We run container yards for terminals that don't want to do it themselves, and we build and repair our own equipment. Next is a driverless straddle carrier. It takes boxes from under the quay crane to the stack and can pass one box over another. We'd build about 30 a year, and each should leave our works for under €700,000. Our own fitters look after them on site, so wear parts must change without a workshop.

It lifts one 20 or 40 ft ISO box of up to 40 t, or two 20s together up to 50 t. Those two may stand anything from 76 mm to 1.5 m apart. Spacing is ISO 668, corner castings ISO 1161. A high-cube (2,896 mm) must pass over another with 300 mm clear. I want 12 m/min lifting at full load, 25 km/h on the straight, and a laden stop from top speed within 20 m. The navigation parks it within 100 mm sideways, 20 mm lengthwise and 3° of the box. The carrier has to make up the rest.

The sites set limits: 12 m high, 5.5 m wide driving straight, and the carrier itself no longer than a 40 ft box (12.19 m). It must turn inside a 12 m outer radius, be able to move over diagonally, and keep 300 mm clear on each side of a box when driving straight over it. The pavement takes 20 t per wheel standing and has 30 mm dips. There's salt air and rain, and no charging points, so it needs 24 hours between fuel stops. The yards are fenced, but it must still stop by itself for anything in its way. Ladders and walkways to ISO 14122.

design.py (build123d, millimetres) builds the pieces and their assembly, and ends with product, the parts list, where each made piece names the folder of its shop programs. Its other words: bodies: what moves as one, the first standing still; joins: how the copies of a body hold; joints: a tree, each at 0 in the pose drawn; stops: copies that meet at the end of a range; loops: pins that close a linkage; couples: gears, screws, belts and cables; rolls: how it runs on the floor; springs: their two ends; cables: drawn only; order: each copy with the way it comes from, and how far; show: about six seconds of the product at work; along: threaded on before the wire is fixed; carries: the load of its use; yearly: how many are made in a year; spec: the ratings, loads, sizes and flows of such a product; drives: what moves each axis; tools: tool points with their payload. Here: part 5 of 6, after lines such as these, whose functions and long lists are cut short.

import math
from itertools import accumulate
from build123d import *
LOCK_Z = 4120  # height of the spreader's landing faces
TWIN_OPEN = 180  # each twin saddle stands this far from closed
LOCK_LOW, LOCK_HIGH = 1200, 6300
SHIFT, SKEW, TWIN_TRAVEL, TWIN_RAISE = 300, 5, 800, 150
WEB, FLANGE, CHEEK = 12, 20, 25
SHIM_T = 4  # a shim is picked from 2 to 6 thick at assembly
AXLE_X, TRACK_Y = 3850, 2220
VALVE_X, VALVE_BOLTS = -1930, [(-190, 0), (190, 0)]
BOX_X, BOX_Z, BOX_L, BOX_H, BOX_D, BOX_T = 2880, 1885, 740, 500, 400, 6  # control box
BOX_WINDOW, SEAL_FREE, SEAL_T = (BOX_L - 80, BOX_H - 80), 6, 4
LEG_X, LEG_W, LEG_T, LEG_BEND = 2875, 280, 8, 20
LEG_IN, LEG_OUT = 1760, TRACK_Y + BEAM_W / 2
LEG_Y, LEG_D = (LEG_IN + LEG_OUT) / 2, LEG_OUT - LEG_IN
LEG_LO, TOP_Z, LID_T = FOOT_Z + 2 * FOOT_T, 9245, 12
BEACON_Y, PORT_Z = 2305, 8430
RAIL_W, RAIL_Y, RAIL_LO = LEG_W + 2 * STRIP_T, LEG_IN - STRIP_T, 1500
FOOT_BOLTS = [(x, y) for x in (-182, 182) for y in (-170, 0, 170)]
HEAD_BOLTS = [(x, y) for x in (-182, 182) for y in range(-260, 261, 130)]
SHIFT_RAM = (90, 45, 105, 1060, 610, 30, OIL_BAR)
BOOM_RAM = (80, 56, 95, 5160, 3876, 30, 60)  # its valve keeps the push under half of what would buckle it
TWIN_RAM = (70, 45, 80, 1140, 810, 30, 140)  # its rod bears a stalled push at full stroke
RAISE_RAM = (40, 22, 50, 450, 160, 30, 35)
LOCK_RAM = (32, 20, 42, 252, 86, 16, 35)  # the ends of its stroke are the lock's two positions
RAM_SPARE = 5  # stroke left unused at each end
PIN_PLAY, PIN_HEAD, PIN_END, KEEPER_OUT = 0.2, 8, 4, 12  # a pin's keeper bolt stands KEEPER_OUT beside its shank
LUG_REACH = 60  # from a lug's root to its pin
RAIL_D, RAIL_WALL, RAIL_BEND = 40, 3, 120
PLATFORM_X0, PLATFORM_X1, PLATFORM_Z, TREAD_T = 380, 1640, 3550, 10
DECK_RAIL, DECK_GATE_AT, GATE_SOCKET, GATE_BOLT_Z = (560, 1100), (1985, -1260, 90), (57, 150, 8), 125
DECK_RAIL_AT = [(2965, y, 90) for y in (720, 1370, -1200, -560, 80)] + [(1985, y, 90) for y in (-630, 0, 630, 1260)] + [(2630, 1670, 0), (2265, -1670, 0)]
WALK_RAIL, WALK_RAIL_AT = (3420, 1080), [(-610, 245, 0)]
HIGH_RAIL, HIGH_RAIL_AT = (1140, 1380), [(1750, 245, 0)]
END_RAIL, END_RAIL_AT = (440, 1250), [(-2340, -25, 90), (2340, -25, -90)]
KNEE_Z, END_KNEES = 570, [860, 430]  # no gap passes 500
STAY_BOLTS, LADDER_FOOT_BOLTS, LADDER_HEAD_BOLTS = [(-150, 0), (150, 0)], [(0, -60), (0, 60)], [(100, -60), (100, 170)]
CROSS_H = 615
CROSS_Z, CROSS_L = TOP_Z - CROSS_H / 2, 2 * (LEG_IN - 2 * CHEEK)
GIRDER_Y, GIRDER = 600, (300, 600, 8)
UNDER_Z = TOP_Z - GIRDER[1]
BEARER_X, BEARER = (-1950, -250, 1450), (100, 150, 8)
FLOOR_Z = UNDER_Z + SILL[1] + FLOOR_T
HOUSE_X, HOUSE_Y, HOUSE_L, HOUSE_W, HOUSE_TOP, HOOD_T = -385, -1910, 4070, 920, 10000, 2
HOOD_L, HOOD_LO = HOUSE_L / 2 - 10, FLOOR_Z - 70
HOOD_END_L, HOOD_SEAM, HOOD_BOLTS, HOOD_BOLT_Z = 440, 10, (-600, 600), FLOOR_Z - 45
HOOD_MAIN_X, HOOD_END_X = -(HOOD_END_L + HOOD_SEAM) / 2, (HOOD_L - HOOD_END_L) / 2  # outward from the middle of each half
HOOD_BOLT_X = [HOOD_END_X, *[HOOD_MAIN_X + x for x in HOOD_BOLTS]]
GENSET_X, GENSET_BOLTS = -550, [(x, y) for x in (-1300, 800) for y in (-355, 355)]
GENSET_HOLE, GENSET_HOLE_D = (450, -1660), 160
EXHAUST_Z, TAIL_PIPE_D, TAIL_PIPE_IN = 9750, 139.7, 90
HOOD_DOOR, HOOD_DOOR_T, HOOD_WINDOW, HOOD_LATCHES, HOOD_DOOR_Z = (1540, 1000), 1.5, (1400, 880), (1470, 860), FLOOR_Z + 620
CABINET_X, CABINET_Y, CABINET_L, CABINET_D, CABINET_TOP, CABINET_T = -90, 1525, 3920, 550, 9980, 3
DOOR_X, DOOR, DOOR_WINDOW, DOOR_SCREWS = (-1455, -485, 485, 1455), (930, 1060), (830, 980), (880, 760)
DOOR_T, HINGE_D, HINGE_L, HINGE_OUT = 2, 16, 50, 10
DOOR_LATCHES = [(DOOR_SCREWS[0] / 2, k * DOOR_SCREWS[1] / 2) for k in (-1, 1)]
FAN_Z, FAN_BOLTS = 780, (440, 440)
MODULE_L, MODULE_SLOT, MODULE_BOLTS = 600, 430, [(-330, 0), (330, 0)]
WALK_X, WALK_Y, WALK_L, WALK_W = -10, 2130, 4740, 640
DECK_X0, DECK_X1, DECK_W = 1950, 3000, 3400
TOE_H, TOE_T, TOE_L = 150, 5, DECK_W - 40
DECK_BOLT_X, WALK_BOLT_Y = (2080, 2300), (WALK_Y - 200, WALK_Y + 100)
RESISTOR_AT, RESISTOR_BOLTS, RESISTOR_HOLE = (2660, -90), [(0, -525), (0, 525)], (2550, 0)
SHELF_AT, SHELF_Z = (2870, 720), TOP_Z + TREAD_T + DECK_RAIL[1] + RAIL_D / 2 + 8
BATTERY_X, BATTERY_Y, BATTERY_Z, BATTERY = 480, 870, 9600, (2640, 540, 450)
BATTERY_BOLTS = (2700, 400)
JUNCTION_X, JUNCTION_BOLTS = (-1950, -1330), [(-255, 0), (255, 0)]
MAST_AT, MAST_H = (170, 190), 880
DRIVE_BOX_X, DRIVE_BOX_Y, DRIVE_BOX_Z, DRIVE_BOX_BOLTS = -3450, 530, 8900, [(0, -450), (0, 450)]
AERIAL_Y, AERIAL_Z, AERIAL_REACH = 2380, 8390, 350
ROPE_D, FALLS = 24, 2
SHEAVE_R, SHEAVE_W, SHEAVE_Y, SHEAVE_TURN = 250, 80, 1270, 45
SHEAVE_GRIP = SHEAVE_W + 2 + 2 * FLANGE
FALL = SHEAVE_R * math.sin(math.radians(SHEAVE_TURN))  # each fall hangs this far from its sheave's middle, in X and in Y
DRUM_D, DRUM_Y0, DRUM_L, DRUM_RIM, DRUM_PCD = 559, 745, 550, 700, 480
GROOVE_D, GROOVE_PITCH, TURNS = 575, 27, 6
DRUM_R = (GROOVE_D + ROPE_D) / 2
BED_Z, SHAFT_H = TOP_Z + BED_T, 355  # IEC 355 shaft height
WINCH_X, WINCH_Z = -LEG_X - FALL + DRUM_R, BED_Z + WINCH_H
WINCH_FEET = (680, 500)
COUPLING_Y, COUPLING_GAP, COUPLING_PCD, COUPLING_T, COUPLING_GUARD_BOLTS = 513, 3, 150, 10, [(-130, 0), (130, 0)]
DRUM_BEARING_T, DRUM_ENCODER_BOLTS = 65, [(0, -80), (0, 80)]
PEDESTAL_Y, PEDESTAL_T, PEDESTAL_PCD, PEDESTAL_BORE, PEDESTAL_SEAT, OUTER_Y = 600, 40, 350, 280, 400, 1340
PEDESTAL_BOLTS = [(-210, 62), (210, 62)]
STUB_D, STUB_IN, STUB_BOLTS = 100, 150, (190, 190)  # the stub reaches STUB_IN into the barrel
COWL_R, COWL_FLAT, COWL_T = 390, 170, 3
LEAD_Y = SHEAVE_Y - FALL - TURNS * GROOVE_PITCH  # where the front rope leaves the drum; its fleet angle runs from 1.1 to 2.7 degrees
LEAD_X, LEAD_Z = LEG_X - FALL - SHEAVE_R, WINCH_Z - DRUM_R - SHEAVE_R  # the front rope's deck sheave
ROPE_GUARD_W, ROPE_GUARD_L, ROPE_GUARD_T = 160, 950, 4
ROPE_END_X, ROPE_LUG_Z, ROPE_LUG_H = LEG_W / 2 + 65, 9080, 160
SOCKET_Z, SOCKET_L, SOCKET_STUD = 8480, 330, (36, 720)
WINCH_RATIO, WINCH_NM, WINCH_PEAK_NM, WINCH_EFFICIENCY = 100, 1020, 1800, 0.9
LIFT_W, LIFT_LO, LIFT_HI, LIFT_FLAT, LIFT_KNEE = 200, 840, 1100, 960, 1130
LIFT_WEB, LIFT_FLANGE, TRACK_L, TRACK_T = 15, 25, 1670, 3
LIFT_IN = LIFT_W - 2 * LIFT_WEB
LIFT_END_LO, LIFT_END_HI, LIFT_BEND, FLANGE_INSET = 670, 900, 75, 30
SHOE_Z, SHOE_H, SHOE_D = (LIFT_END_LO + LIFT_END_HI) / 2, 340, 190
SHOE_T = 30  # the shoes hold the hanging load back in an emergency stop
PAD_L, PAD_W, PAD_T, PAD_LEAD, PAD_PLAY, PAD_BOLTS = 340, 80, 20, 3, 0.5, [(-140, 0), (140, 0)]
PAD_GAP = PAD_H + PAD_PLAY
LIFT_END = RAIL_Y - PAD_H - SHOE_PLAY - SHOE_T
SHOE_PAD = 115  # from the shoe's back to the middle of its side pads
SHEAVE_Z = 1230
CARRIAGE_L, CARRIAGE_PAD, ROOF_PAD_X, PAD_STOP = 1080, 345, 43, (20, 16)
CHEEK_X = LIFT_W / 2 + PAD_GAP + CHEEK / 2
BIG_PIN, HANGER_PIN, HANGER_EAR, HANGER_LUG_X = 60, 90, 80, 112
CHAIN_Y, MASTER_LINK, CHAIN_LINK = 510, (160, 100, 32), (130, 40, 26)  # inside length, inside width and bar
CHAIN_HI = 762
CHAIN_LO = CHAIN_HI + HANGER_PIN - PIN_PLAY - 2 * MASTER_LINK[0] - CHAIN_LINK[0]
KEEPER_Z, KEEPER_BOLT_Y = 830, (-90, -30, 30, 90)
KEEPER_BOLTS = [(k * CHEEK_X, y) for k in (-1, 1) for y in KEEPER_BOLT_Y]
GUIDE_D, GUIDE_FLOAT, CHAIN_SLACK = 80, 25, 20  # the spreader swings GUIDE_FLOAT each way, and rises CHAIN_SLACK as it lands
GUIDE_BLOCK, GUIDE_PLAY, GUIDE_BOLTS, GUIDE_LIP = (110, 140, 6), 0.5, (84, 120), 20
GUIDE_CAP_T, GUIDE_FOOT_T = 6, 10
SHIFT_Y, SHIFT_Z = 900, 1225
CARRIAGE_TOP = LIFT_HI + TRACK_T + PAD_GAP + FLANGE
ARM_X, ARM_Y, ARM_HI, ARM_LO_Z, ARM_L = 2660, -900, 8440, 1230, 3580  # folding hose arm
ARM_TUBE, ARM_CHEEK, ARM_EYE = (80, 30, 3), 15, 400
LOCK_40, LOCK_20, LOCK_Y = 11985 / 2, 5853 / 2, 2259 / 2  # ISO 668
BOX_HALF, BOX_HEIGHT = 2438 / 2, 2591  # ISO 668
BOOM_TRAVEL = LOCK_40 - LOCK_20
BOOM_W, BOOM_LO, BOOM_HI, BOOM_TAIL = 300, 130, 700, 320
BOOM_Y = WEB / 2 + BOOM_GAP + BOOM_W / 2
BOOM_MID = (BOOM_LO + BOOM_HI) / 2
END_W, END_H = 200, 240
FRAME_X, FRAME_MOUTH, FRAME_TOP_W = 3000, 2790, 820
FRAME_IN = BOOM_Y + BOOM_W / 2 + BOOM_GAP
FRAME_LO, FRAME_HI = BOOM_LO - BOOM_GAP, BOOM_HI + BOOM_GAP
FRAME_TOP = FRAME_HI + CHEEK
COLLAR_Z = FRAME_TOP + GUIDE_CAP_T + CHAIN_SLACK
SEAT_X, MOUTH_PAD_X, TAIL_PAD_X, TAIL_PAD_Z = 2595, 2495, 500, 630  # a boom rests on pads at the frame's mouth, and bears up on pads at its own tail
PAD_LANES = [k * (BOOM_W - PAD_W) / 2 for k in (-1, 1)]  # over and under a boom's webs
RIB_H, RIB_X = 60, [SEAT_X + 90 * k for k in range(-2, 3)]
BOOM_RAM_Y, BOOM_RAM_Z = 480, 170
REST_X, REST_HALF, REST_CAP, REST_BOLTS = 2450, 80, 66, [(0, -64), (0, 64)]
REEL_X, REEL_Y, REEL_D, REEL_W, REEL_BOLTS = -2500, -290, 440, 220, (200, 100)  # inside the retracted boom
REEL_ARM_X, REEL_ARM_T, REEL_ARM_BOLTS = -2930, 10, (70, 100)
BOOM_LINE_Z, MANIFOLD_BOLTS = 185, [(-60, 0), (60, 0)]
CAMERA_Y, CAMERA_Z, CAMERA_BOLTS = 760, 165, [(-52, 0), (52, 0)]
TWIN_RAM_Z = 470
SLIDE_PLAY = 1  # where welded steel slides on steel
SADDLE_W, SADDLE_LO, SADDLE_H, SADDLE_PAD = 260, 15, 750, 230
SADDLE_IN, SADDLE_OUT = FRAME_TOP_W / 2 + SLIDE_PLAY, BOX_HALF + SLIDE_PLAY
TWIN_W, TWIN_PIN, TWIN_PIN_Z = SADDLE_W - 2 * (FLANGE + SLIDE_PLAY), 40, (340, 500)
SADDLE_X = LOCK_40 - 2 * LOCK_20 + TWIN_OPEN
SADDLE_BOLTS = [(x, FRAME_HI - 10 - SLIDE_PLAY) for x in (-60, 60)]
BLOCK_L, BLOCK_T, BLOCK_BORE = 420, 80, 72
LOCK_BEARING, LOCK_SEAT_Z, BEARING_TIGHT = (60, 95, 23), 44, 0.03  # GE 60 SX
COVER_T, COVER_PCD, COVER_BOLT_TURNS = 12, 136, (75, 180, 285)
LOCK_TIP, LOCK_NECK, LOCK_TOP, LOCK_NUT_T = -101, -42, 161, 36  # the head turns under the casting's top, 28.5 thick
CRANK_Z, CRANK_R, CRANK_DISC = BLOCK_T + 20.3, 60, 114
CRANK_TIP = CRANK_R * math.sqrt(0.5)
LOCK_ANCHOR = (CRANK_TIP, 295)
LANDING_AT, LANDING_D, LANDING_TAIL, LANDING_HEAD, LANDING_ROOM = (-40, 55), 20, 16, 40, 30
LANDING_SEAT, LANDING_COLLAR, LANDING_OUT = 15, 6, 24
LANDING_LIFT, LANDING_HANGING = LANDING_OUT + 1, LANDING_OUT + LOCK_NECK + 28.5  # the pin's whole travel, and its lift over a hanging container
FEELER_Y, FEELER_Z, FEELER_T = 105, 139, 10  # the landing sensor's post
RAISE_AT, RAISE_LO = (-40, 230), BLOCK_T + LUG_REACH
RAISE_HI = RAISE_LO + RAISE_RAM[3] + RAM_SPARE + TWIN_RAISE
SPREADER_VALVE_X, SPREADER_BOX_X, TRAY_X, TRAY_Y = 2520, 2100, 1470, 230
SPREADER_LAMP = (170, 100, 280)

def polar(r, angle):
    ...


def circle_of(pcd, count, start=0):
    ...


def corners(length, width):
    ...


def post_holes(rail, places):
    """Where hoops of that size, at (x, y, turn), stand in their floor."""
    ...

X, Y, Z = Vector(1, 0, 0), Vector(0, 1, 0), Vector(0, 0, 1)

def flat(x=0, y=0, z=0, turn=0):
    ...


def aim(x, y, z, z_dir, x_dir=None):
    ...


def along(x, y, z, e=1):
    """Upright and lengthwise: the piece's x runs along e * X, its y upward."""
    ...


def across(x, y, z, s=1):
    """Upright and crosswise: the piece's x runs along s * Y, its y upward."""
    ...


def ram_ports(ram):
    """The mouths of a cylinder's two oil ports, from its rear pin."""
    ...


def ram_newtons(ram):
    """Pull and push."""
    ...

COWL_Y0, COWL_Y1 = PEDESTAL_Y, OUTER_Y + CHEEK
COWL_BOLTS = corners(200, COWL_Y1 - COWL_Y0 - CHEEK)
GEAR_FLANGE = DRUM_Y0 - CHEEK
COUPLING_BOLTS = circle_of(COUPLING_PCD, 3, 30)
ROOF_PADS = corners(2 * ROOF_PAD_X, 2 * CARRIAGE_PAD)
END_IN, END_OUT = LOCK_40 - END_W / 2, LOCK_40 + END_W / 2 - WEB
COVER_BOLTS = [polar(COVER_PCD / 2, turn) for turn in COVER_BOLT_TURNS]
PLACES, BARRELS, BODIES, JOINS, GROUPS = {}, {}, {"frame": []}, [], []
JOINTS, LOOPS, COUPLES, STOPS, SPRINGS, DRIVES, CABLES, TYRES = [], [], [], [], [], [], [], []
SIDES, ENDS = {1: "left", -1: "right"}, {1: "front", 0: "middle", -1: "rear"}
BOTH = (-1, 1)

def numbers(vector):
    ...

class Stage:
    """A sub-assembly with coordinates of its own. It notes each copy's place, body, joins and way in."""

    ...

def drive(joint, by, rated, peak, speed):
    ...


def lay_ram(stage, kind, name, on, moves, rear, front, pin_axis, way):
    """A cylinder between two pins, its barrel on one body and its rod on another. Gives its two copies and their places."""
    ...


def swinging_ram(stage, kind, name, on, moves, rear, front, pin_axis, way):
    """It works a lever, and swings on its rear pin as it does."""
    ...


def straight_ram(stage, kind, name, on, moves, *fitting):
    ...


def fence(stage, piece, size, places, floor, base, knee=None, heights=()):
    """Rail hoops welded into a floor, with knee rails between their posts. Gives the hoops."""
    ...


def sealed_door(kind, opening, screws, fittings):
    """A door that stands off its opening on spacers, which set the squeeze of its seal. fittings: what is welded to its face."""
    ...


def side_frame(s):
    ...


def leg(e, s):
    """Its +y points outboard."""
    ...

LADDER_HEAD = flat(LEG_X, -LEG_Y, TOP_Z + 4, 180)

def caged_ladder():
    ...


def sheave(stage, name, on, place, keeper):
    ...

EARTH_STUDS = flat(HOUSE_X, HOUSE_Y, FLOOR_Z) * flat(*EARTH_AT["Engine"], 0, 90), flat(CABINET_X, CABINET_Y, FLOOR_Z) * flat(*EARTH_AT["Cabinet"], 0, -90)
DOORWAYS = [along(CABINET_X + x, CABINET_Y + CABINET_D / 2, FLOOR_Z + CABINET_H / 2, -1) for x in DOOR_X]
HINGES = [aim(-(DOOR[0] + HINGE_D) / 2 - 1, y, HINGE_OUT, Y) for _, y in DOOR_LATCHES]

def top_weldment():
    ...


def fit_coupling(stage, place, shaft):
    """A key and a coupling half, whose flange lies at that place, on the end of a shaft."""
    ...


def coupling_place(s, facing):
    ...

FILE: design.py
def fit_winch(top):
    axis, rotor, unit = along(WINCH_X, 0, WINCH_Z, -1), "hoist rotor", Stage("hoist motor")
    motor = [unit.add("Hoist stator", axis), unit.add("Hoist rotor", axis, rotor), unit.add("Hoist brake", axis), unit.add("Hoist encoder", axis)]
    unit.step(motor, Z * 900)
    for s in BOTH:
        fit_coupling(unit, coupling_place(s, -s), motor[1])
    top.joint(rotor, "hinge", "frame", axis.position, Y)
    drums = {}
    for s in BOTH:
        name, axis = f"{SIDES[s]} drum", along(WINCH_X, 0, WINCH_Z, -s)
        drum = Stage(name, axis, name)
        barrel = drum.put("Drum barrel", flat(z=DRUM_Y0))
        sleeve = drum.put("Drum sleeve", way=Z * 600, weld=barrel)
        web = drum.put("Drum web", flat(z=DRUM_Y0 + DRUM_L - STUB_IN + FLANGE), weld=barrel)
        end = drum.put("Drum end flange", flat(z=DRUM_Y0 + DRUM_L + CHEEK / 2), weld=barrel)
        stub = drum.put("Drum stub", flat(z=DRUM_Y0 + DRUM_L), weld=[end, web])
        drum.put("Drum drive flange", flat(z=DRUM_Y0 - CHEEK / 2), Z * -100, weld=barrel)
        drum.put("Encoder magnet", flat(z=COWL_Y1 + DRUM_BEARING_T), glue=stub)
        gear = [drum.add("Winch gear carrier", body="frame"), drum.add("Winch gear case"), drum.add("Winch gear input", flat(turn=90 * (1 - s)), rotor)]
        drum.step(gear, Z * -600)
        drum.bolt("M24x50", aim(0, 0, GEAR_FLANGE - CHEEK, -Z), circle_of(DRUM_PCD, 8))
        fit_coupling(drum, axis.inverse() * coupling_place(s, s), gear[2])
        turns = [drum.add("Rope winding", flat(z=LEAD_Y + GROOVE_PITCH * k), linked=sleeve) for k in (-TURNS, TURNS + 1)]  # the turns run from 3 to 8 with the lift
        drum.steps.append({"put": turns, "in_place": "wound"})
        top.take(drum, [Y * 140 * s, Z * 900])
        top.bolt("M24x70", axis * aim(0, 0, PEDESTAL_Y, -Z), circle_of(PEDESTAL_PCD, 8), way=[Y * -300 * s, Z * 900])
        stand = Stage(f"{SIDES[s]} pedestal", flat(WINCH_X, s * OUTER_Y, 0, 90 * (1 - s)))
        wall = stand.put("Outer pedestal", along(0, CHEEK / 2, WINCH_Z))
        stand.put("Pedestal foot", flat(z=BED_Z + CHEEK / 2), Y * 100, weld=wall)
        top.take(stand, Y * 300 * s)
        top.bolt("M24x50", stand.at * flat(z=BED_Z + CHEEK), PEDESTAL_BOLTS)
        top.mount("Drum bearing", axis * flat(z=OUTER_Y + CHEEK), "M20x45", corners(*STUB_BOLTS), 20)
        top.mount("Drum encoder", axis * flat(z=COWL_Y1 + DRUM_BEARING_T), "M8x20", DRUM_ENCODER_BOLTS, 10)
        top.put("Drum cowl", axis * flat(z=(COWL_Y0 + COWL_Y1) / 2), Z * 700)
        top.bolt("M8x16", flat(WINCH_X, s * (COWL_Y0 + COWL_Y1) / 2, WINCH_Z + COWL_R + COWL_T), COWL_BOLTS)
        top.joint(name, "hinge", "frame", (WINCH_X, s * DRUM_Y0, WINCH_Z), Y)
        drums[s] = gear
    top.push("Motor shim", [flat(WINCH_X + x, y, BED_Z + SHIM_T / 2) for x, y in corners(*WINCH_FEET)])
    top.take(unit, Z * 900)
    top.bolt("M24x60", flat(WINCH_X, 0, BED_Z + SHIM_T + CHEEK), corners(*WINCH_FEET))
    for s in BOTH:
        for facing in BOTH:
            for x, y in COUPLING_BOLTS:
                top.bolt("M10x20", coupling_place(s, facing) * Pos(Z * COUPLING_T), [(x, y)], rotor, [Y * 25 * facing, X * math.copysign(200, -x), Z * 900])
        top.put("Coupling guard", along(WINCH_X, s * COUPLING_Y, BED_Z), Z * 800)
        top.bolt("M8x16", flat(WINCH_X, s * COUPLING_Y, BED_Z + COWL_T), COUPLING_GUARD_BOLTS)
    per_mm = math.degrees(FALLS / DRUM_R)
    COUPLES.append({"follows": "left drum", "drive": "hoist", "ratio": per_mm, "cable": True})
    COUPLES.append({"follows": "front hoist", "drive": "left drum", "ratio": 1 / per_mm, "cable": True})  # each beam hangs on both drums
    COUPLES.append({"follows": rotor, "drive": "left drum", "ratio": -WINCH_RATIO, "between": drums[1][:0:-1], "unit": True})
    COUPLES.append({"follows": "right drum", "drive": rotor, "ratio": -1 / WINCH_RATIO, "between": drums[-1][1:], "unit": True})
    pull = lambda torque: torque * WINCH_RATIO * WINCH_EFFICIENCY * FALLS / DRUM_R * 1000
    drive("hoist", motor[:2], pull(WINCH_NM), pull(WINCH_PEAK_NM), 400)  # 400 mm/s empty, 250 with the rated load


def walkway():
    way, floor, bay = Stage("walkway", flat(WALK_X, WALK_Y, UNDER_Z)), flat(z=TREAD_T), HIGH_RAIL[0]
    tray = way.put("Walkway", across(0, 0, 0))
    side = Stage("walkway rail", way.at * flat(*WALK_RAIL_AT[0][:2], TREAD_T))
    rail = side.put("Walkway rail", weld=tray)
    posts = [rail, *[side.put("Walkway post", flat(k * bay / 2), Z * -100, weld=[tray, rail]) for k in BOTH], rail]
    for k in range(3):
        side.put("Walkway knee rail", aim((k - 1.5) * bay, 0, KNEE_Z, X), Z * -700, weld=posts[k : k + 2])
    side.put("Sign board", along(530, RAIL_D / 2 + 1.5, 520), Y * 100, weld=posts[1:])
    way.take(side, Z * 300)
    fence(way, "High rail", HIGH_RAIL, HIGH_RAIL_AT, floor, tray, "Walkway knee rail", [WALK_RAIL[1], KNEE_Z])
    fence(way, "End rail", END_RAIL, END_RAIL_AT, floor, tray, "End knee rail", END_KNEES)
    return way


def front_deck():
    deck, tread = Stage("front deck"), flat(z=TOP_Z + TREAD_T)
    floor = deck.put("Front deck", flat(z=TOP_Z + TREAD_T / 2))
    deck.put("Deck step", across(DECK_X0 + 180, DECK_W / 2, TOP_Z), Y * 100, weld=floor)
    deck.put("Deck step", along(DECK_X0, DECK_GATE_AT[1] - 80, TOP_Z, -1), X * -100, weld=floor)
    for s in BOTH:
        deck.put("Rope guard", across(DECK_X0 + ROPE_GUARD_L / 2, s * (SHEAVE_Y - FALL), TOP_Z), weld=floor)
    hoops = fence(deck, "Deck rail", DECK_RAIL, DECK_RAIL_AT, tread, floor, "Deck knee rail", [KNEE_Z])
    sockets = [tread * flat(x, y, 0, -90) for x, y, _ in post_holes(DECK_RAIL, [DECK_GATE_AT])]
    deck.push("Gate socket", sockets, weld=floor)
    deck.put("Front toe board", along(DECK_X1 + TOE_T / 2, TOE_L / 2, TOP_Z + TOE_H / 2), X * 100, weld=floor)
    deck.put("Rear toe board", across(DECK_X0 - TOE_T / 2, 0, TOP_Z), X * -100, weld=floor)
    for (x, _, _), s in zip(DECK_RAIL_AT[::-1], BOTH):
        deck.put("Side toe board", across(x - DECK_RAIL[0] / 2, s * (DECK_W + TOE_T) / 2, TOP_Z + TOE_H / 2), Y * 100 * s, weld=floor)
    deck.put("Aerial shelf", flat(*SHELF_AT, SHELF_Z - 4), weld=hoops[0])
    fence(deck, "Deck rail", DECK_RAIL, [DECK_GATE_AT], tread * flat(z=TREAD_T), [], "Deck knee rail", [KNEE_Z])
    deck.push("Bolt M8x16", [socket * aim(0, RAIL_D / 2 + 16, GATE_BOLT_Z, Y) for socket in sockets])
    deck.push("Radio aerial", [flat(*SHELF_AT, SHELF_Z)])
    return deck


def engine_hood(e):
    hood = Stage(f"{ENDS[e]} engine hood", flat(HOUSE_X + e * HOUSE_L / 4, HOUSE_Y))
    wall = hood.put("Hood side", along(0, (HOUSE_W + HOOD_T) / 2, 0, e))
    main = hood.put("Engine hood", across(e * HOOD_MAIN_X, 0, 0), weld=wall)
    roof = hood.put("Hood end", across(e * HOOD_END_X, 0, 0), weld=wall)
    grille = hood.put("Hood grille", across(e * (HOOD_L - HOOD_T) / 2, 0, 0), X * 100 * e, weld=[roof, wall])
    if e < 0:
        hood.push("Tail pipe", [aim(TAIL_PIPE_IN - HOOD_L / 2, 0, EXHAUST_Z, -X)], weld=grille)
        hood.push("Hood strap", [along(k * 680 - HOOD_MAIN_X, -HOUSE_W / 2 - HOOD_T - 2, FLOOR_Z + 100) for k in BOTH], weld=main)
    inside = along(e * HOOD_MAIN_X, HOUSE_W / 2, HOOD_DOOR_Z, -1)
    hood.push("Latch pad", [inside * aim(x, y, -BOX_T / 2, -Z) for x, y in corners(*HOOD_LATCHES)], weld=wall)
    hood.push("Hood door", [inside * flat(z=HOOD_T + HOOD_DOOR_T / 2)])
    hood.push("Door handle", [inside * flat(x, y, HOOD_T + HOOD_DOOR_T) for x, y in corners(*HOOD_LATCHES)])
    return hood

def top_frame():
    top = top_weldment()
    fit_winch(top)
    for s in BOTH:
        sheave(top, f"{SIDES[s]} deck sheave", "frame", along(LEAD_X, s * (SHEAVE_Y - FALL), LEAD_Z, -s), 90 * (1 + s))
        top.mount("Hoist inverter", flat(DRIVE_BOX_X, s * DRIVE_BOX_Y, DRIVE_BOX_Z), "M12x25", DRIVE_BOX_BOLTS, 13)
        for e in BOTH:
            end = Stage(f"{ENDS[e]} {SIDES[s]} rope end", flat(e * LEG_X + ROPE_END_X, s * (SHEAVE_Y + FALL)))
            end.put("Rope socket", aim(0, 0, SOCKET_Z, -Z))
            end.put("Lock nut", flat(z=ROPE_LUG_Z - ROPE_LUG_H - LOCK_NUT_T), Z * 400)
            top.take(end, Z * -800)
            top.put("Lock nut", end.at * flat(z=ROPE_LUG_Z), [Z * 125, X * 100, Y * 100 * s])
    top.step([top.add(part, flat(GENSET_X, HOUSE_Y, FLOOR_Z)) for part in ("Diesel engine", "Generator", "Radiator", "Silencer")], Z * 1300)
    top.bolt("M12x30", flat(GENSET_X, HOUSE_Y, FLOOR_Z + 18), GENSET_BOLTS)
    for e in BOTH:
        hood = engine_hood(e)
        top.take(hood, [X * TAIL_PIPE_IN * e, Z * 1400] if e < 0 else Z * 1400)
        for k in BOTH:
            top.bolt("M8x16", hood.at * along(0, k * (HOUSE_W / 2 + HOOD_T), HOOD_BOLT_Z, -k), [(-k * e * x, 0) for x in HOOD_BOLT_X])
    for k in BOTH:
        wall = lambda inside, facing: across(CABINET_X + k * (CABINET_L / 2 - inside), CABINET_Y, FLOOR_Z + FAN_Z, facing)
        top.put("Cabinet fan", wall(CABINET_T, -k), [X * -300 * k, Y * 700])
        top.bolt("M6x16", wall(0, k), corners(*FAN_BOLTS))
    for x, opening, unit in zip(DOOR_X, DOORWAYS, ("Travel inverter", "Rectifier", "Travel inverter", "Main controller")):
        top.mount(unit, flat(CABINET_X + x, CABINET_Y, FLOOR_Z), "M12x25", MODULE_BOLTS, 13, [Z * 100, Y * 700])
        top.take(sealed_door("Cabinet", opening, DOOR_LATCHES, [("Hinge cap", hinge) for hinge in HINGES]), [Z * 30, Y * 60, Z * 1400])
        top.steps[-1]["turn"] = {"at": numbers((opening * HINGES[0]).position), "axis": [0, 0, 1], "angle": -20}  # it is hung ajar, and swung shut
        top.push("Door handle", [opening * flat(x, y, SEAL_T + DOOR_T) for x, y in DOOR_LATCHES])
    top.mount("Buffer battery", flat(BATTERY_X, BATTERY_Y, BATTERY_Z), "M12x25", corners(*BATTERY_BOLTS), 13)
    top.push("Satellite aerial", [flat(BATTERY_X - 1200, BATTERY_Y, BATTERY_Z + BATTERY[2])])
    top.push("Radio aerial", [flat(*MAST_AT, TOP_Z - 45 + MAST_H)])
    for x in JUNCTION_X:
        top.mount("Radio box", flat(x, GIRDER_Y, TOP_Z), "M8x20", JUNCTION_BOLTS, 10)
    top.take(walkway(), Y * 800)
    top.bolt("M8x20", flat(z=UNDER_Z + TREAD_T), [(x, y) for x in BEARER_X for y in WALK_BOLT_Y])
    top.take(front_deck(), Z * 1200)
    top.bolt("M8x20", flat(z=TOP_Z + TREAD_T), [(x, s * GIRDER_Y) for x in DECK_BOLT_X for s in BOTH])
    top.mount("Braking resistor", flat(*RESISTOR_AT, TOP_Z + TREAD_T, 90), "M8x20", [p[::-1] for p in RESISTOR_BOLTS], 11)
    return top


# ---------------------------------------------------------------- lifting beams and hose arm
def carriage(e):
    car = Stage(f"{ENDS[e]} carriage", flat(e * LEG_X, 0, LOCK_Z), f"{ENDS[e]} carriage")
    roof = car.put("Carriage roof", flat(z=CARRIAGE_TOP - FLANGE / 2))
    under = CARRIAGE_TOP - FLANGE
    for y in [s * CARRIAGE_PAD + k * (PAD_L + PAD_STOP[0] + SLIDE_PLAY) / 2 for s in BOTH for k in BOTH]:
        car.put("Pad stop", across(-LIFT_IN / 2, y, under - PAD_STOP[1] / 2), Z * -100, weld=roof)
    for k in BOTH:
        car.put("Carriage side", across(k * CHEEK_X, 0, 0), X * 100 * k, weld=roof)
    car.put("Carriage lug", aim(0, SHIFT_ROD_Y, SHIFT_Z, X, Z), weld=roof)
    car.pads([aim(x, y, under, -Z, Y) for x, y in ROOF_PADS], FLANGE)
    for k in BOTH:
        car.pads([across(k * (CHEEK_X - CHEEK / 2), s * CARRIAGE_PAD, (LIFT_LO + LIFT_HI) / 2, -k) for s in BOTH], CHEEK)
    return car


SHIFT_ROD_Y = SHIFT_Y - SHIFT_RAM[3] - RAM_SPARE - SHIFT


def lifting_beam(e):
    name = f"{ENDS[e]} lifting beam"
    beam, pads, sheaves = Stage(name, flat(e * LEG_X, 0, LOCK_Z), name), [], []
    webs = [beam.put("Lift web", across((LIFT_WEB - LIFT_W) / 2, 0, 0))]
    flanges = [beam.put(f"Lift {which} flange", across(0, 0, 0), X * 200, weld=webs) for which in ("top", "bottom")]
    webs.append(beam.put("Lift web", across((LIFT_W - LIFT_WEB) / 2, 0, 0), X * 200, weld=flanges))
    for s in BOTH:
        y = s * (LIFT_END + SHOE_T)
        back = beam.put("Shoe back", along(0, y - s * SHOE_T / 2, SHOE_Z), Y * 100 * s, weld=webs + flanges)
        pads.append(aim(0, y, SHOE_Z, Y * s, Z))
        for k in BOTH:
            beam.put("Shoe cheek", across(k * (RAIL_W / 2 + PAD_GAP + SHOE_T / 2), y, SHOE_Z, s), Y * 100 * s, weld=back)
            pads.append(aim(k * (RAIL_W / 2 + PAD_GAP), y + s * SHOE_PAD, SHOE_Z, X * -k, Z))
        slant = flat(0, s * SHEAVE_Y, 0, s * SHEAVE_TURN)
        seat = beam.put("Sheave seat", slant * flat(z=LIFT_END_HI + FLANGE / 2), weld=[flanges[0], *webs])
        cheeks = [beam.put("Sheave cheek", slant * aim(0, k * (SHEAVE_GRIP - FLANGE) / 2, SHEAVE_Z, Y, Z), weld=seat) for k in BOTH]
        beam.put("Rope keeper", slant * along(0, 0, SHEAVE_Z), Z * 500, weld=cheeks)
        sheaves.append((f"{ENDS[e]} {SIDES[s]} sheave", slant * along(0, 0, SHEAVE_Z)))
    beam.put("Shift lug", across(0, SHIFT_Y, SHIFT_Z), weld=flanges[0])
    beam.put("Slide track", flat(z=LIFT_HI + TRACK_T / 2), weld=flanges[0])
    if e > 0:
        beam.put("Arm lug", along(ARM_X - LEG_X, ARM_Y, ARM_LO_Z), weld=[flanges[0], *webs])
    beam.joint("hoist" if e < 0 else "front hoist", "slide", "frame", (0, 0, SHOE_Z), Z, (LOCK_LOW - LOCK_Z, LOCK_HIGH - LOCK_Z), name)
    for place in pads:
        beam.pads([place], SHOE_T, Z * 400)
    for wheel, place in sheaves:
        sheave(beam, wheel, name, place, -90)
    car = carriage(e)
    beam.take(car, Z * 500)
    keeper = Stage(f"{ENDS[e]} keeper", beam.at, car.body)
    keeper.put("Guide pin", flat(z=COLLAR_Z), Z * -100, weld=keeper.put("Carriage keeper", flat(z=KEEPER_Z - CHEEK / 2)))
    beam.take(keeper, Z * -200)
    beam.bolt("M16x50", aim(0, 0, KEEPER_Z - CHEEK, -Z), KEEPER_BOLTS, car.body)
    for s in BOTH:
        eye = across(0, s * CHAIN_Y, CHAIN_HI, e)
        middle = MASTER_LINK[0] - (HANGER_PIN - PIN_PLAY) / 2
        links = (("Master link", middle - MASTER_LINK[0], 0), ("Hanger chain", middle, 90), ("Master link", middle + CHAIN_LINK[0], 0))
        chain = [beam.add(piece, eye * Location((0, -drop, 0), (0, turn, 0)), car.body) for piece, drop, turn in links]
        beam.step(chain, Z * -200)
        beam.step([beam.add("Hanger spacer", eye * aim(0, 0, k * (CHEEK_X - CHEEK / 2 - PIN_PLAY), Z * -k), car.body) for k in BOTH], Y * 200 * s)
        JOINS.append([chain[0], beam.pin("Hanger pin", eye, car.body, 90), "rests"])
    shift = f"{ENDS[e]} side shift"
    beam.joint(shift, "slide", name, (0, 0, LIFT_HI), Y, (-SHIFT, SHIFT), car.body)
    drive(shift, straight_ram(beam, "Shift", shift, name, car.body, (0, SHIFT_Y, SHIFT_Z), (0, SHIFT_ROD_Y, SHIFT_Z), X * -e, Z * 200), *ram_newtons(SHIFT_RAM), 100)
    return beam


ARM_DROP = (ARM_HI - LOCK_Z - ARM_LO_Z) / 2
ELBOW = Vector(ARM_X - math.sqrt(ARM_L**2 - ARM_DROP**2), ARM_Y, ARM_HI - ARM_DROP)
ARM_ENDS = {"upper hose arm": Vector(ARM_X, ARM_Y, ARM_HI), "lower hose arm": Vector(ARM_X, ARM_Y, LOCK_Z + ARM_LO_Z)}


def hose_arm(name):
    """Its x runs from the elbow to its other pin."""
    arm = Stage(name, aim(*ELBOW, -Y, ARM_ENDS[name] - ELBOW), name)
    tube = arm.put("Arm tube", aim(ARM_L / 2, 0, 0, X))
    for k in BOTH:
        z = k * (ARM_TUBE[1] + ARM_CHEEK) / 2
        for place in [flat(ARM_L, 0, z), flat(0, 0, z, 180)][: 2 if "upper" in name else 1]:
            arm.put("Arm cheek", place, Z * 100 * k, weld=tube)
    if "lower" in name:
        arm.put("Arm tongue", flat(turn=180), X * -100, weld=tube)
    return arm


def arm_pivot(stage, at, other_end, body):
    middle = aim(*at, Y, other_end - at)
    for z in (-CHEEK / 2 - 2.25, CHEEK / 2 + 0.25):
        stage.put("Thrust washer", middle * Pos(Z * z), X * -150, body)
    stage.pin("Fork pin", middle, body)


# ---------------------------------------------------------------- spreader
def fit_twistlock(stage, name, place, corner):
    """Into a corner block that is already welded in."""
    lock, on = Stage(name, stage.at * place, stage.body), stage.body
    lock.steps = stage.steps
    feeler, seat = f"{name} landing pin", LANDING_SEAT + LANDING_COLLAR
    lock.put("Sensor post", along(LANDING_AT[0], FEELER_Y, 0), weld=corner)
    bearing = lock.put("Lock bearing", flat(z=LOCK_SEAT_Z), press=corner)
    lock.put("Lock bush", press=bearing)
    pin = lock.put("Landing pin", flat(*LANDING_AT), body=feeler)
    spring = lock.put("Landing spring", flat(*LANDING_AT, seat))
    cover = lock.mount("Lock cover", flat(z=BLOCK_T + COVER_T / 2), "M12x25", COVER_BOLTS, COVER_T / 2)
    lock.put("Twistlock", way=Z * -200, body=name)
    lock.put("Lock crank", flat(z=CRANK_Z), body=name)
    lock.put("Lock nut", flat(z=CRANK_Z + FLANGE), body=name)
    lock.put("Landing head", flat(*LANDING_AT, CRANK_Z), body=feeler)
    lock.bolt("M8x30", flat(z=CRANK_Z + FLANGE), [LANDING_AT], feeler)
    lock.push("Landing sensor", [aim(LANDING_AT[0], FEELER_Y + FEELER_T / 2, FEELER_Z, Y)], 45)
    lock.joint(name, "hinge", on, (0, 0, 0), Z, (0, 90), after={feeler: LANDING_OUT})
    lock.joint(feeler, "slide", on, (*LANDING_AT, 0), Z, (0, LANDING_LIFT))
    z = CRANK_Z + FLANGE + 10
    ram, _ = swinging_ram(lock, "Lock", name, on, name, (*LOCK_ANCHOR, z), (CRANK_TIP, -CRANK_TIP, z), Z, Z * 300)
    lock.put("Anchor screw", flat(*LOCK_ANCHOR, BLOCK_T))
    lock.put("Crank screw", flat(CRANK_TIP, -CRANK_TIP, CRANK_Z + FLANGE), body=name)
    drive(name, ram, *[f * CRANK_TIP / 1000 for f in ram_newtons(LOCK_RAM)], 90)
    SPRINGS.append({"copy": spring, "from": [on, lock.point(*LANDING_AT, BLOCK_T)], "to": [feeler, lock.point(*LANDING_AT, seat)]})
    STOPS.extend({"joint": feeler, "at": at, "between": [pin, other]} for at, other in ((0, corner), (LANDING_LIFT, cover)))


def lock_place(x, s):
    return flat(x, s * LOCK_Y, 0, 90 * (1 + s))


def spreader_half(e):
    return flat(0, 0, LOCK_Z, 90 * (1 - e))


def boom(e):
    arm = Stage(f"{ENDS[e]} boom", spreader_half(e), f"{ENDS[e]} boom")
    inner = arm.put("End inner web", across(END_IN + WEB / 2, 0, 0))
    flanges = [arm.put("End flange", flat(LOCK_40, 0, z), X * 200, weld=inner) for z in (40, END_H - FLANGE / 2)]
    blocks = {s: arm.put("End block", lock_place(LOCK_40, s), X * 200, weld=inner) for s in BOTH}
    webs = [arm.put("Boom web", along(0, -BOOM_Y - (BOOM_W - WEB) / 2, 0), weld=[inner, flanges[1]])]
    chords = [arm.put(piece, flat(0, -BOOM_Y, z), X * -200, weld=webs) for piece, z in (("Boom bottom", BOOM_LO + FLANGE / 2), ("Boom top", BOOM_HI - FLANGE / 2))]
    webs.append(arm.put("Boom web", along(0, -BOOM_Y + (BOOM_W - WEB) / 2, 0), Y * 200, weld=[inner, flanges[1], *chords]))
    outer = arm.put("End outer web", across(END_OUT + WEB / 2, 0, 0), X * 200, weld=[*flanges, *blocks.values(), *webs, chords[1]])
    for s in BOTH:
        arm.put("End cap", along(LOCK_40, s * (BOX_HALF + WEB / 2), 0), Y * 100 * s, weld=[inner, outer])
    arm.put("Rod lug", flat(END_IN - LUG_REACH, BOOM_RAM_Y, BOOM_RAM_Z, 180), X * -100, weld=inner)
    arm.mount("End junction", across(END_IN + WEB, -BOOM_Y, BOOM_LINE_Z), "M8x20", MANIFOLD_BOLTS, 10)
    for s in BOTH:
        arm.mount("Corner camera", across(END_IN, s * CAMERA_Y, CAMERA_Z, -1), "M8x20", CAMERA_BOLTS, 10)
    for k, z in zip(BOTH, (BOOM_LO, BOOM_HI)):
        arm.pads([aim(TAIL_PAD_X, lane - BOOM_Y, z, Z * k) for lane in PAD_LANES], FLANGE)
        arm.pads([aim(TAIL_PAD_X, k * BOOM_W / 2 - BOOM_Y, TAIL_PAD_Z, Y * k)], WEB)
    for s in BOTH:
        fit_twistlock(arm, f"{ENDS[e]} {SIDES[s * e]} lock", lock_place(LOCK_40, s), blocks[s])
    return arm


def twin_box(twin, corner, s):
    """A middle lock in its sliding box. It is lowered for two 20 ft containers, and raised clear of the roof of a single one."""
    joint, box = f"{corner} twin raise", Stage(f"{corner} twin box", twin.at * lock_place(0, s), f"{corner} twin box")
    seat = box.put("Twin block")
    cheeks = [box.put("Twin cheek", across(k * (TWIN_W - FLANGE) / 2, 0, 0), weld=seat) for k in BOTH]
    box.put("Rod lug", aim(*RAISE_AT, RAISE_LO, Y, Z), weld=seat)
    fit_twistlock(box, f"{corner} twin lock", Location(), seat)
    ram, eyes = lay_ram(box, "Raise", joint, twin.body, box.body, (*RAISE_AT, RAISE_HI), (*RAISE_AT, RAISE_LO), Y, Z * 200)
    box.pin("Fork pin", eyes[1], turn=180)
    twin.take(box, Z * -900)
    twin.pin("Fork pin", lock_place(0, s) * eyes[0])
    pins = [twin.pin("Saddle pin", across(0, s * LOCK_Y, z), turn=90) for z in TWIN_PIN_Z]
    box.joint(joint, "slide", twin.body, (0, 0, TWIN_PIN_Z[0]), Z, (0, TWIN_RAISE), box.body)
    STOPS.append({"joint": joint, "at": 0, "between": [cheeks[0], pins[1]]})
    drive(joint, ram, *ram_newtons(RAISE_RAM), 100)


def saddle(e):
    """It is set to the gap between two 20 ft containers before they are lifted."""
    twin = Stage(f"{ENDS[e]} saddle", spreader_half(e) * flat(SADDLE_X), f"{ENDS[e]} saddle")
    back = twin.put("Saddle plate", across((FLANGE - SADDLE_W) / 2, 0, 0))
    between = lambda piece, place, *more: twin.put(piece, place, X * 300, weld=[back, *more])
    roof = between("Saddle roof", flat(z=FRAME_TOP + PAD_GAP + FLANGE / 2))
    guides = [between("Saddle guide", along(0, s * (SADDLE_IN + FLANGE / 2), 0), roof) for s in BOTH]
    walls = [between("Saddle wall", along(0, s * BOOM_RAM_Y, 0), roof) for s in BOTH]
    bridges = {s: between("Saddle bridge", lock_place(0, s) * flat(0, RAISE_AT[1], RAISE_HI + LUG_REACH + FLANGE / 2)) for s in BOTH}
    for s, bridge in bridges.items():
        twin.put("Rod lug", lock_place(0, s) * aim(*RAISE_AT, RAISE_HI, Y, -Z), Z * -100, weld=bridge)
    front = twin.put("Saddle plate", across((SADDLE_W - FLANGE) / 2, 0, 0), X * 300, weld=[roof, *guides, *walls, *bridges.values()])
    for s in BOTH:
        twin.put("Saddle end", along(0, s * (SADDLE_OUT + WEB / 2), 0), Y * 100 * s, weld=[back, front])
        twin.put("Rod lug", flat(SADDLE_W / 2 + LUG_REACH, s * BOOM_RAM_Y, TWIN_RAM_Z), X * 100, weld=front)
    twin.pads([aim(0, s * SADDLE_PAD, FRAME_TOP + PAD_GAP, -Z, Y) for s in BOTH], FLANGE)
    for s in BOTH:
        twin_box(twin, f"{ENDS[e]} {SIDES[s * e]}", s)
    return twin


BOOM_ANCHOR_X = END_IN - LUG_REACH - BOOM_TRAVEL - RAM_SPARE - BOOM_RAM[3]
TWIN_ROD_X = SADDLE_X + SADDLE_W / 2 + LUG_REACH
TWIN_ANCHOR_X = TWIN_ROD_X - TWIN_OPEN + TWIN_TRAVEL + RAM_SPARE + TWIN_RAM[3]


def fit_guide_block(frame, e, roof):
    """The spreader swings along it to find a container's corners, and its chains bring it back to the middle."""
    x, body, joint = e * LEG_X, f"{ENDS[e]} guide block", f"{ENDS[e]} float"
    frame.put("Guide foot", flat(x, 0, FRAME_HI - GUIDE_PLAY - GUIDE_FOOT_T / 2), [X * 250 * e, Z * 600], body)
    slider = frame.put("Guide block", flat(x, 0, FRAME_HI - GUIDE_PLAY), body=body)
    frame.put("Guide cap", flat(x, 0, FRAME_TOP + GUIDE_CAP_T / 2), body=body)
    frame.bolt("M8x40", flat(x, 0, FRAME_TOP + GUIDE_CAP_T), corners(*GUIDE_BOLTS), body)
    on, moves = ("spreader", body) if e > 0 else (body, "spreader")
    frame.joint(joint, "slide", on, (x, 0, FRAME_TOP - CHEEK / 2), X, (-GUIDE_FLOAT, GUIDE_FLOAT), moves)
    STOPS.extend({"joint": joint, "at": k * GUIDE_FLOAT, "between": [slider, roof]} for k in BOTH)


def spreader():
    frame = Stage("spreader", flat(z=LOCK_Z), "spreader")
    floor = frame.put("Frame bottom", flat(z=FRAME_LO - FLANGE / 2))
    middle = frame.put("Frame middle web", along(0, 0, 0), weld=floor)
    roof = frame.put("Frame top", flat(z=FRAME_HI + CHEEK / 2), weld=middle)
    walls = {s: frame.put("Frame side", along(0, s * (FRAME_IN + WEB / 2), 0, -s), Y * 200 * s, weld=[floor, roof]) for s in BOTH}
    for s, wall in walls.items():
        frame.put("Frame lug", flat(s * BOOM_ANCHOR_X, s * BOOM_RAM_Y, BOOM_RAM_Z, 90 * s), Y * 200 * s, weld=wall)
        frame.put("Barrel rest", across(s * REST_X, s * BOOM_RAM_Y, BOOM_RAM_Z, s), Y * 200 * s, weld=wall)
        for e in BOTH:
            frame.put("Frame lug", flat(e * TWIN_ANCHOR_X, s * BOOM_RAM_Y, TWIN_RAM_Z, 90 * s), Y * 200 * s, weld=wall)
            doubler = frame.put("Hanger doubler", along(0, s * (FRAME_IN + WEB + CHEEK / 2), 0, e), Y * 200 * s, weld=[wall, floor, roof])
            for k in BOTH:
                frame.put("Hanger lug", across(e * LEG_X + k * HANGER_LUG_X, s * CHAIN_Y, CHAIN_LO, s), Y * 200 * s, weld=doubler)
    for e in BOTH:
        for x in RIB_X:
            frame.put("Seat rib", across(e * x, 0, FRAME_LO - FLANGE), Z * -200, weld=floor)
    for e in BOTH:
        arm, joint = boom(e), f"{ENDS[e]} telescope"
        frame.take(arm, X * 2 * FRAME_X * e)
        half, out = flat(turn=90 * (1 - e)), X * e * 700
        frame.pads([half * aim(SEAT_X, lane - BOOM_Y, FRAME_LO, Z) for lane in PAD_LANES], FLANGE, out)
        frame.pads([half * aim(MOUTH_PAD_X, lane - BOOM_Y, FRAME_HI, -Z) for lane in PAD_LANES], CHEEK, out)
        for y, facing in ((-FRAME_IN, Y), (-WEB / 2, -Y)):
            frame.pads([half * aim(MOUTH_PAD_X, y, BOOM_MID, facing)], WEB, out)
        frame.joint(joint, "slide", "spreader", (e * FRAME_MOUTH, -e * BOOM_Y, BOOM_MID), X * e, (-BOOM_TRAVEL, TWIN_TRAVEL), arm.body)  # past 40 ft it keeps step with its saddle
        pins = [(e * x, e * BOOM_RAM_Y, BOOM_RAM_Z) for x in (BOOM_ANCHOR_X, END_IN - LUG_REACH)]
        drive(joint, straight_ram(frame, "Boom", joint, "spreader", arm.body, *pins, Z, Y * 200 * e), *ram_newtons(BOOM_RAM), 170)
        frame.put("Barrel cap", across(e * REST_X, e * BOOM_RAM_Y, BOOM_RAM_Z, e), Y * 100 * e)
        frame.bolt("M10x80", along(e * REST_X, e * (BOOM_RAM_Y + REST_CAP), BOOM_RAM_Z, -e), REST_BOLTS)
    for e in BOTH:
        reel = Stage(f"{ENDS[e]} boom's reel", spreader_half(e), "spreader")
        reel.put("Reel arm", flat(z=BOOM_MID))
        reel.push("Line reel", [aim(REEL_X, REEL_Y, BOOM_MID, Y)])
        reel.bolt("M10x20", aim(REEL_X, REEL_Y - REEL_ARM_T, BOOM_MID, -Y), corners(*REEL_BOLTS))
        frame.take(reel, X * -900 * e)
        frame.bolt("M10x20", aim(e * REEL_ARM_X, e * (REEL_ARM_T - FRAME_IN), BOOM_MID, Y * e), corners(*REEL_ARM_BOLTS))
        twin, joint = saddle(e), f"{ENDS[e]} twin shift"
        frame.take(twin, Z * 1000)
        for s in BOTH:
            frame.bolt("M20x45", along(e * SADDLE_X, s * (SADDLE_IN + FLANGE), 0, -s), SADDLE_BOLTS, twin.body, [Y * 200 * s, Z * 500])
            pins = [(e * x, s * BOOM_RAM_Y, TWIN_RAM_Z) for x in (TWIN_ANCHOR_X, TWIN_ROD_X)]
            ram = straight_ram(frame, "Twin", f"{ENDS[e]} {SIDES[s]} twin shift", "spreader", twin.body, *pins, Z, Y * 200 * s)
        frame.joint(joint, "slide", "spreader", (e * SADDLE_X, 0, FRAME_TOP), X * e, (-TWIN_OPEN, TWIN_TRAVEL - TWIN_OPEN), twin.body)
        drive(joint, ram, *[2 * f for f in ram_newtons(TWIN_RAM)], 100)
        frame.put("Hose tray", across(e * TRAY_X, e * TRAY_Y, FRAME_TOP))
        frame.bolt("M8x16", flat(e * TRAY_X, e * TRAY_Y, FRAME_TOP + 4), STAY_BOLTS)
        frame.mount("Valve bank", flat(e * SPREADER_VALVE_X, 0, FRAME_TOP, 90), "M12x25", VALVE_BOLTS, 12)
        fit_guide_block(frame, e, roof)
    frame.mount("Spreader controller", flat(SPREADER_BOX_X, 0, FRAME_TOP), "M12x25", [p[::-1] for p in VALVE_BOLTS], 13)
    frame.put("Amber beacon", flat(SPREADER_BOX_X, 0, FRAME_TOP) * flat(*SPREADER_LAMP))
    return frame


# ---------------------------------------------------------------- the whole carrier
def erect(whole, s):
    whole.take(side_frame(s), Y * 1500 * s)
    for e in BOTH:
        whole.take(leg(e, s), Y * 1000 * s)
        whole.bolt("M24x60", flat(e * LEG_X, s * TRACK_Y, LEG_LO), FOOT_BOLTS)


def carrier():
    whole = Stage("carrier")
    erect(whole, -1)
    for e in BOTH:
        whole.take(lifting_beam(e), Y * 500)
    erect(whole, 1)
    whole.take(top_frame(), Z * 1500)
    for s in BOTH:
        whole.bolt("M24x50", along(0, s * CROSS_L / 2, CROSS_Z, s), [(e * LEG_X + x, z) for e in BOTH for x, z in HEAD_BOLTS])
    whole.joint("skew", "hinge", "rear carriage", (-LEG_X, 0, LOCK_Z + FRAME_TOP - CHEEK / 2), Z, (-SKEW, SKEW), "rear guide block")
    LOOPS.append({"between": ["front guide block", "front carriage"], "at": [LEG_X, 0, LOCK_Z + FRAME_TOP - CHEEK / 2], "axis": [0, 0, 1]})
    whole.take(spreader(), Z * -1500)
    for e in BOTH:
        for s in BOTH:
            whole.pin("Lug pin", across(e * LEG_X, s * CHAIN_Y, LOCK_Z + CHAIN_LO, e), "spreader", 90 * (1 + e * s))
    upper, lower = ARM_ENDS
    whole.take(hose_arm(upper), X * -200)
    arm_pivot(whole, ARM_ENDS[upper], ELBOW, upper)
    whole.take(hose_arm(lower), Vector(-150, 0, -150))
    arm_pivot(whole, ELBOW, ARM_ENDS[upper], upper)
    arm_pivot(whole, ARM_ENDS[lower], ELBOW, lower)
    whole.joint(upper, "hinge", "frame", ARM_ENDS[upper], Y)
    whole.joint(lower, "hinge", upper, ELBOW, Y)
    LOOPS.append({"between": [lower, "front lifting beam"], "at": numbers(ARM_ENDS[lower]), "axis": [0, 1, 0]})
    cage = caged_ladder()
    whole.take(cage, [Z * 120, Y * -1000])  # its foot passes over the platform's toe board
    whole.bolt("M8x20", cage.at * flat(z=WEB), LADDER_FOOT_BOLTS)
    whole.bolt("M10x20", LADDER_HEAD * flat(z=4), LADDER_HEAD_BOLTS)
    return whole


def parents_first(body="frame"):
    return [j for joint in JOINTS if joint["on"] == body for j in (joint, *parents_first(joint["moves"]))]


CARRIER = carrier()

# ================================================================ ropes, cables and hoses
POWER, SIGNAL, EARTH, HOSE, WIRE_ROPE = "#d9661c rubber", "#55595e rubber", "#7fa832 rubber", "black rubber", "blackened steel"
LANE = 36  # between lines that run side by side
DUCT_Z, CROSSING_Z = UNDER_Z + 20, UNDER_Z - 55  # on the bearers, and under the girders
WHEEL_LOOP = 1000  # free length from the beam's lower grommet to the yoke's crown, for full lock at rebound
ARM_LOOPS = (800, 900, 1300)  # free lengths at the hose arm's head, elbow and foot
SHIFT_LOOPS, SADDLE_LOOP, TWIN_LOOPS = (650, 1200), 1400, (570, 590)  # free lengths to a side shift's two ports, to a saddle, and to a twin lock's hose and lead


def on(body, *points, at=Location()):
    return [(body, (at * Pos(*p)).position) for p in points]


def fixed(*points):
    return on("frame", *points)


def bight(length):
    """A free loop of that length. The line is cleated at the points before and after it; the cleats are left out"""
    return [(None, length)]


def bent(d, points):
    """A run from point to point, its corners bent to four diameters."""
    legs = [b - a for (_, a), (_, b) in zip(points, points[1:])]
    ways = [leg.normalized() for leg in legs]
    room = [leg.length * (0.95 if k in (0, len(legs) - 1) else 0.48) for k, leg in enumerate(legs)]
    through = [(*points[0], ways[0])]
    for k, (body, corner) in enumerate(points[1:-1]):
        lead = min(max(4 * d * math.tan(math.radians(ways[k].get_angle(ways[k + 1]) / 2)), d), room[k], room[k + 1])
        through += [(body, corner - ways[k] * lead, ways[k]), (body, corner + ways[k + 1] * lead, ways[k + 1])]
    return [*through, (*points[-1], ways[-1])]


def chord(length, leaving, arriving):
    """Across an arc of that length."""
    half = math.radians(leaving.get_angle(arriving)) / 2
    return (leaving + arriving).normalized() * (length * math.sin(half) / half if half else length)


def belly(first, second, length):
    """The quarter points of a loop between two cleats: four arcs, eased into one another until they reach the second cleat."""
    (near, start, leaving), (far, end, arriving) = first, second
    ways, pull = [leaving, *[(end - start).normalized()] * 3, arriving], Vector()
    for _ in range(100):
        points = list(accumulate((chord(length / 4, a, b) for a, b in zip(ways, ways[1:])), initial=start))
        miss = end - points[-1]
        if miss.length < 1:
            break
        pull += miss
        ways[1:-1] = [(a + way * 8 + b + (pull + miss * 3) * (4 / length)).normalized() for a, way, b in zip(ways, ways[1:], ways[2:])]
    return list(zip((near, near, far), points[1:], ways[1:]))


def cable(d, finish, *runs):
    """A line of bent runs, with a loop wherever a bight parts them."""
    points = [p for run in runs for p in run]
    bights = [k for k, (body, _) in enumerate(points) if not body]
    through, *later = [bent(d, points[a + 1 : b]) for a, b in zip([-1, *bights], [*bights, len(points)])]
    for k, run in zip(bights, later):
        through += belly(through[-1], run[0], points[k][1]) + run
    lay(d, finish, through)


def lay(d, finish, through):
    CABLES.append({"d": d, "finish": finish, "through": [[body, [round(v, 1) for v in p], [round(v, 3) for v in way]] for body, p, way in through]})


def port(name, ram, k, rise=90):
    """The last straight of a hose into a cylinder's port."""
    (x, y, z), (body, place) = ram_ports(ram)[k], BARRELS[name]
    return on(body, (x, y, z + rise), (x, y, z), at=place)


def wrap(body, centre, start, way, sweep):
    """A rope round a sheave, from the spoke start, setting off along way."""
    turns = [polar(1, angle) for angle in range(0, sweep + 1, 45)]
    return [(body, centre + (start * c + way * s) * SHEAVE_R, way * c - start * s) for c, s in turns]


def reeve(e, s):
    """From the drum down round the lifting beam's sheave and up to its socket; the front ropes first cross the deck."""
    y, drum, slant = s * (SHEAVE_Y - FALL), f"{SIDES[s]} drum", Vector(*polar(1, s * SHEAVE_TURN))
    if e > 0:
        start = Vector(WINCH_X, s * LEAD_Y, WINCH_Z - DRUM_R)
        way = Vector(LEAD_X - WINCH_X, y - start.Y).normalized()
    else:
        start, way = Vector(WINCH_X - DRUM_R, y, WINCH_Z), -Z
    through = [(drum, start, way), ("frame", start + way * 400, way)]
    through += wrap("frame", Vector(LEAD_X, y, LEAD_Z), Z, X, 90) if e > 0 else []
    through += wrap(f"{ENDS[e]} lifting beam", Vector(e * LEG_X, s * SHEAVE_Y, LOCK_Z + SHEAVE_Z), -slant, -Z, 180)
    lay(ROPE_D, WIRE_ROPE, [*through, ("frame", Vector(e * LEG_X + ROPE_END_X, s * (SHEAVE_Y + FALL), SOCKET_Z - SOCKET_L), Z)])


def from_cabinet(bay, y, z=DUCT_Z):
    """Out of the unit in that bay and down through the floor beside it."""
    x, y = CABINET_X + DOOR_X[bay], CABINET_Y + y
    return fixed((x + MODULE_L / 2, y, FLOOR_Z + 260), (x + MODULE_SLOT, y, FLOOR_Z + 260), (x + MODULE_SLOT, y, z))


def lane_y(k):
    return LANE * (k - 3)


def into_leg(e, s, k, y):
    """Across under the top frame from y, in two layers of four lanes, and in at the leg's port."""
    x, z, port_y = e * (2590 - LANE * (k % 4)), CROSSING_Z + LANE * (k // 4), s * (LEG_Y + lane_y(k))
    return fixed((x, y, z), (x, s * (LEG_IN + 20), z), (x, port_y, PORT_Z), (e * LEG_X, port_y, PORT_Z))


def cabinet_to_leg(bay, e, s, k):
    y = s * LANE * (k + 0.5)
    return from_cabinet(bay, y) + fixed((e * 2150, CABINET_Y + y, DUCT_Z)) + into_leg(e, s, k, CABINET_Y + y)


def down_leg(e, s, k, z):
    return fixed(*[(e * LEG_X, s * (TRACK_Y + lane_y(k)), height) for height in (LEG_LO + 300, z)])

def wire_top():
    rectifier = lambda k, z: from_cabinet(1, LANE * (k - 1.5), z)
    x, (hole_x, hole_y), lugs = CABINET_X + DOOR_X[1] + MODULE_SLOT, GENSET_HOLE, FLOOR_Z + 700
    cable(32, POWER, rectifier(0, CROSSING_Z), fixed((x, BATTERY_Y, CROSSING_Z), (x, BATTERY_Y, BATTERY_Z)))
    cable(32, POWER, rectifier(1, 8550), fixed((x, 0, 8550), (300, 0, DUCT_Z), (*RESISTOR_HOLE, DUCT_Z), (*RESISTOR_HOLE, TOP_Z + TREAD_T)))
    cable(36, POWER, rectifier(2, 8510), fixed((x, -1100, 8510), (hole_x, hole_y - 30, 8510), (hole_x, hole_y - 30, 9100), (hole_x + 30, -1780, lugs), (GENSET_X + 860, -1780, lugs)))
    cable(36, POWER, rectifier(3, 8470), fixed((x, 300, 8470), (DRIVE_BOX_X, 300, 8470), (DRIVE_BOX_X, 300, DRIVE_BOX_Z)))
    cable(36, POWER, fixed(*[(DRIVE_BOX_X, s * (DRIVE_BOX_Y - 410), 9300) for s in BOTH]))
    for near, far in zip(DOOR_X, DOOR_X[1:]):
        for d, finish, z in ((32, POWER, 9450), (10, SIGNAL, 9350)):
            cable(d, finish, fixed((CABINET_X + near + MODULE_L / 2, CABINET_Y, z), (CABINET_X + far - MODULE_L / 2, CABINET_Y, z)))
    lid = lambda y, z: [(-3260, y, DRIVE_BOX_Z + 660), (-3260, y, z)]
    for s in BOTH:
        cable(32, POWER, fixed(*lid(s * 200, WINCH_Z + 320), (WINCH_X - 150, 60 + s * 100, WINCH_Z + 320)))
        y = s * (COWL_Y1 + DRUM_BEARING_T + 25)
        cable(8, SIGNAL, fixed((WINCH_X - 60, y, WINCH_Z), (-3000, y, WINCH_Z), (-3060, y, 9330), (DRIVE_BOX_X, s * 1150, 9300), (DRIVE_BOX_X, s * (DRIVE_BOX_Y + 410), 9300)))  # drum encoder
    for e in BOTH:
        x, y = CABINET_X + DOOR_X[3] + 100 * e, CABINET_Y + LANE * (1 + e / 2)
        cable(8, SIGNAL, fixed((x, CABINET_Y, FLOOR_Z + 700), (x, CABINET_Y, FLOOR_Z + 870), (CABINET_X + e * (CABINET_L / 2 - CABINET_T - 110), CABINET_Y, FLOOR_Z + 870)))  # fan
        cell = lambda s, *out: [(e * LEG_X + ROPE_END_X, s * (SHEAVE_Y + FALL + dy), SOCKET_Z) for dy in out]
        cable(8, SIGNAL, from_cabinet(3, y - CABINET_Y), fixed((e * 2150, y, DUCT_Z), *cell(1, 130, 50)))  # load cells
        cable(8, SIGNAL, fixed(*cell(1, -50, -110), *[(e * LEG_X, -s * SHEAVE_Y, TOP_Z - CROSS_H - 8) for s in BOTH], *cell(-1, -110, -50)))
    for stud, (x, y, z) in zip(EARTH_STUDS, ((160, 205, 700), (180, 95, 150))):  # to the generator and to the rectifier
        cable(14, EARTH, on("frame", (55, 0, 8.5), (x, 0, 8.5), (x, 0, z), (x, y, z), at=stud))
    cable(12, SIGNAL, fixed(*lid(-355, WINCH_Z), (WINCH_X - 345, -355, WINCH_Z)))  # brake
    cable(10, SIGNAL, fixed(*lid(435, WINCH_Z), (WINCH_X - 95, 435, WINCH_Z)))  # encoder
    x, (far, near) = CABINET_X + DOOR_X[3] + MODULE_SLOT, JUNCTION_X
    cable(10, SIGNAL, from_cabinet(3, -60, 8620), fixed((x, 1000, 8620), (1700, BATTERY_Y, 8620), (1700, BATTERY_Y, BATTERY_Z)))  # battery management
    up_x, up_y = RESISTOR_HOLE[0], RESISTOR_HOLE[1] + 30
    cable(8, SIGNAL, from_cabinet(3, -40, 8530), fixed((x, up_y, 8530), (2100, up_y, DUCT_Z), (up_x, up_y, DUCT_Z), (up_x, up_y, TOP_Z + TREAD_T)))  # the resistor's cut-out
    cable(12, SIGNAL, from_cabinet(3, -20, 8485), fixed((x, hole_y, 8485), (hole_x + 50, hole_y, 8485), (hole_x + 50, hole_y, lugs + 50), (hole_x + 50, -1840, lugs + 50), (GENSET_X + 860, -1840, lugs + 50)))  # engine control
    post_x, post_y = DECK_X1 + 25, SHELF_AT[1] - DECK_RAIL[0] / 2
    mast = fixed((x, post_y, CROSSING_Z), (post_x, post_y, CROSSING_Z), (post_x, post_y, SHELF_Z + 30), (SHELF_AT[0], post_y, SHELF_Z + 30), (SHELF_AT[0], SHELF_AT[1] - 22, SHELF_Z + 30))
    cable(8, SIGNAL, from_cabinet(3, 0, CROSSING_Z), mast)
    cable(12, SIGNAL, from_cabinet(3, -150, 8600), fixed((x, 790, 8600), (1600, 790, DUCT_Z), (near, 790, DUCT_Z), (near, 790, 9400), (near, GIRDER_Y + 115, 9400)))
    cable(12, SIGNAL, fixed((near - 225, GIRDER_Y, 9600), (far + 225, GIRDER_Y, 9600)))
    cable(12, SIGNAL, fixed((far, GIRDER_Y - 115, 9400), (far, 380, 9400), (far, 380, 8700), (-2400, 380, 8560), (DRIVE_BOX_X, 380, 8560), (DRIVE_BOX_X, 380, DRIVE_BOX_Z)))
    cable(8, SIGNAL, fixed((near + 225, GIRDER_Y, 9950), (-950, GIRDER_Y, 9950), (-950, BATTERY_Y, 10100), (BATTERY_X - 1222, BATTERY_Y, 10100)))
    x, y = MAST_AT
    cable(8, SIGNAL, fixed((near, GIRDER_Y - 115, 9300), (near, 440, 9260), (x - 60, 440, 9220), (x - 60, y, 9220), (x - 60, y, 10110), (x - 22, y, 10110)))
    cable(8, SIGNAL, fixed((far, GIRDER_Y + 115, 9400), (far, 790, 9400), (far, 790, DUCT_Z), (-2150, 790, DUCT_Z)), into_leg(-1, 1, 4, 790), fixed((-3440, LEG_Y + LANE, AERIAL_Z), (-3440, AERIAL_Y - 25, AERIAL_Z)))
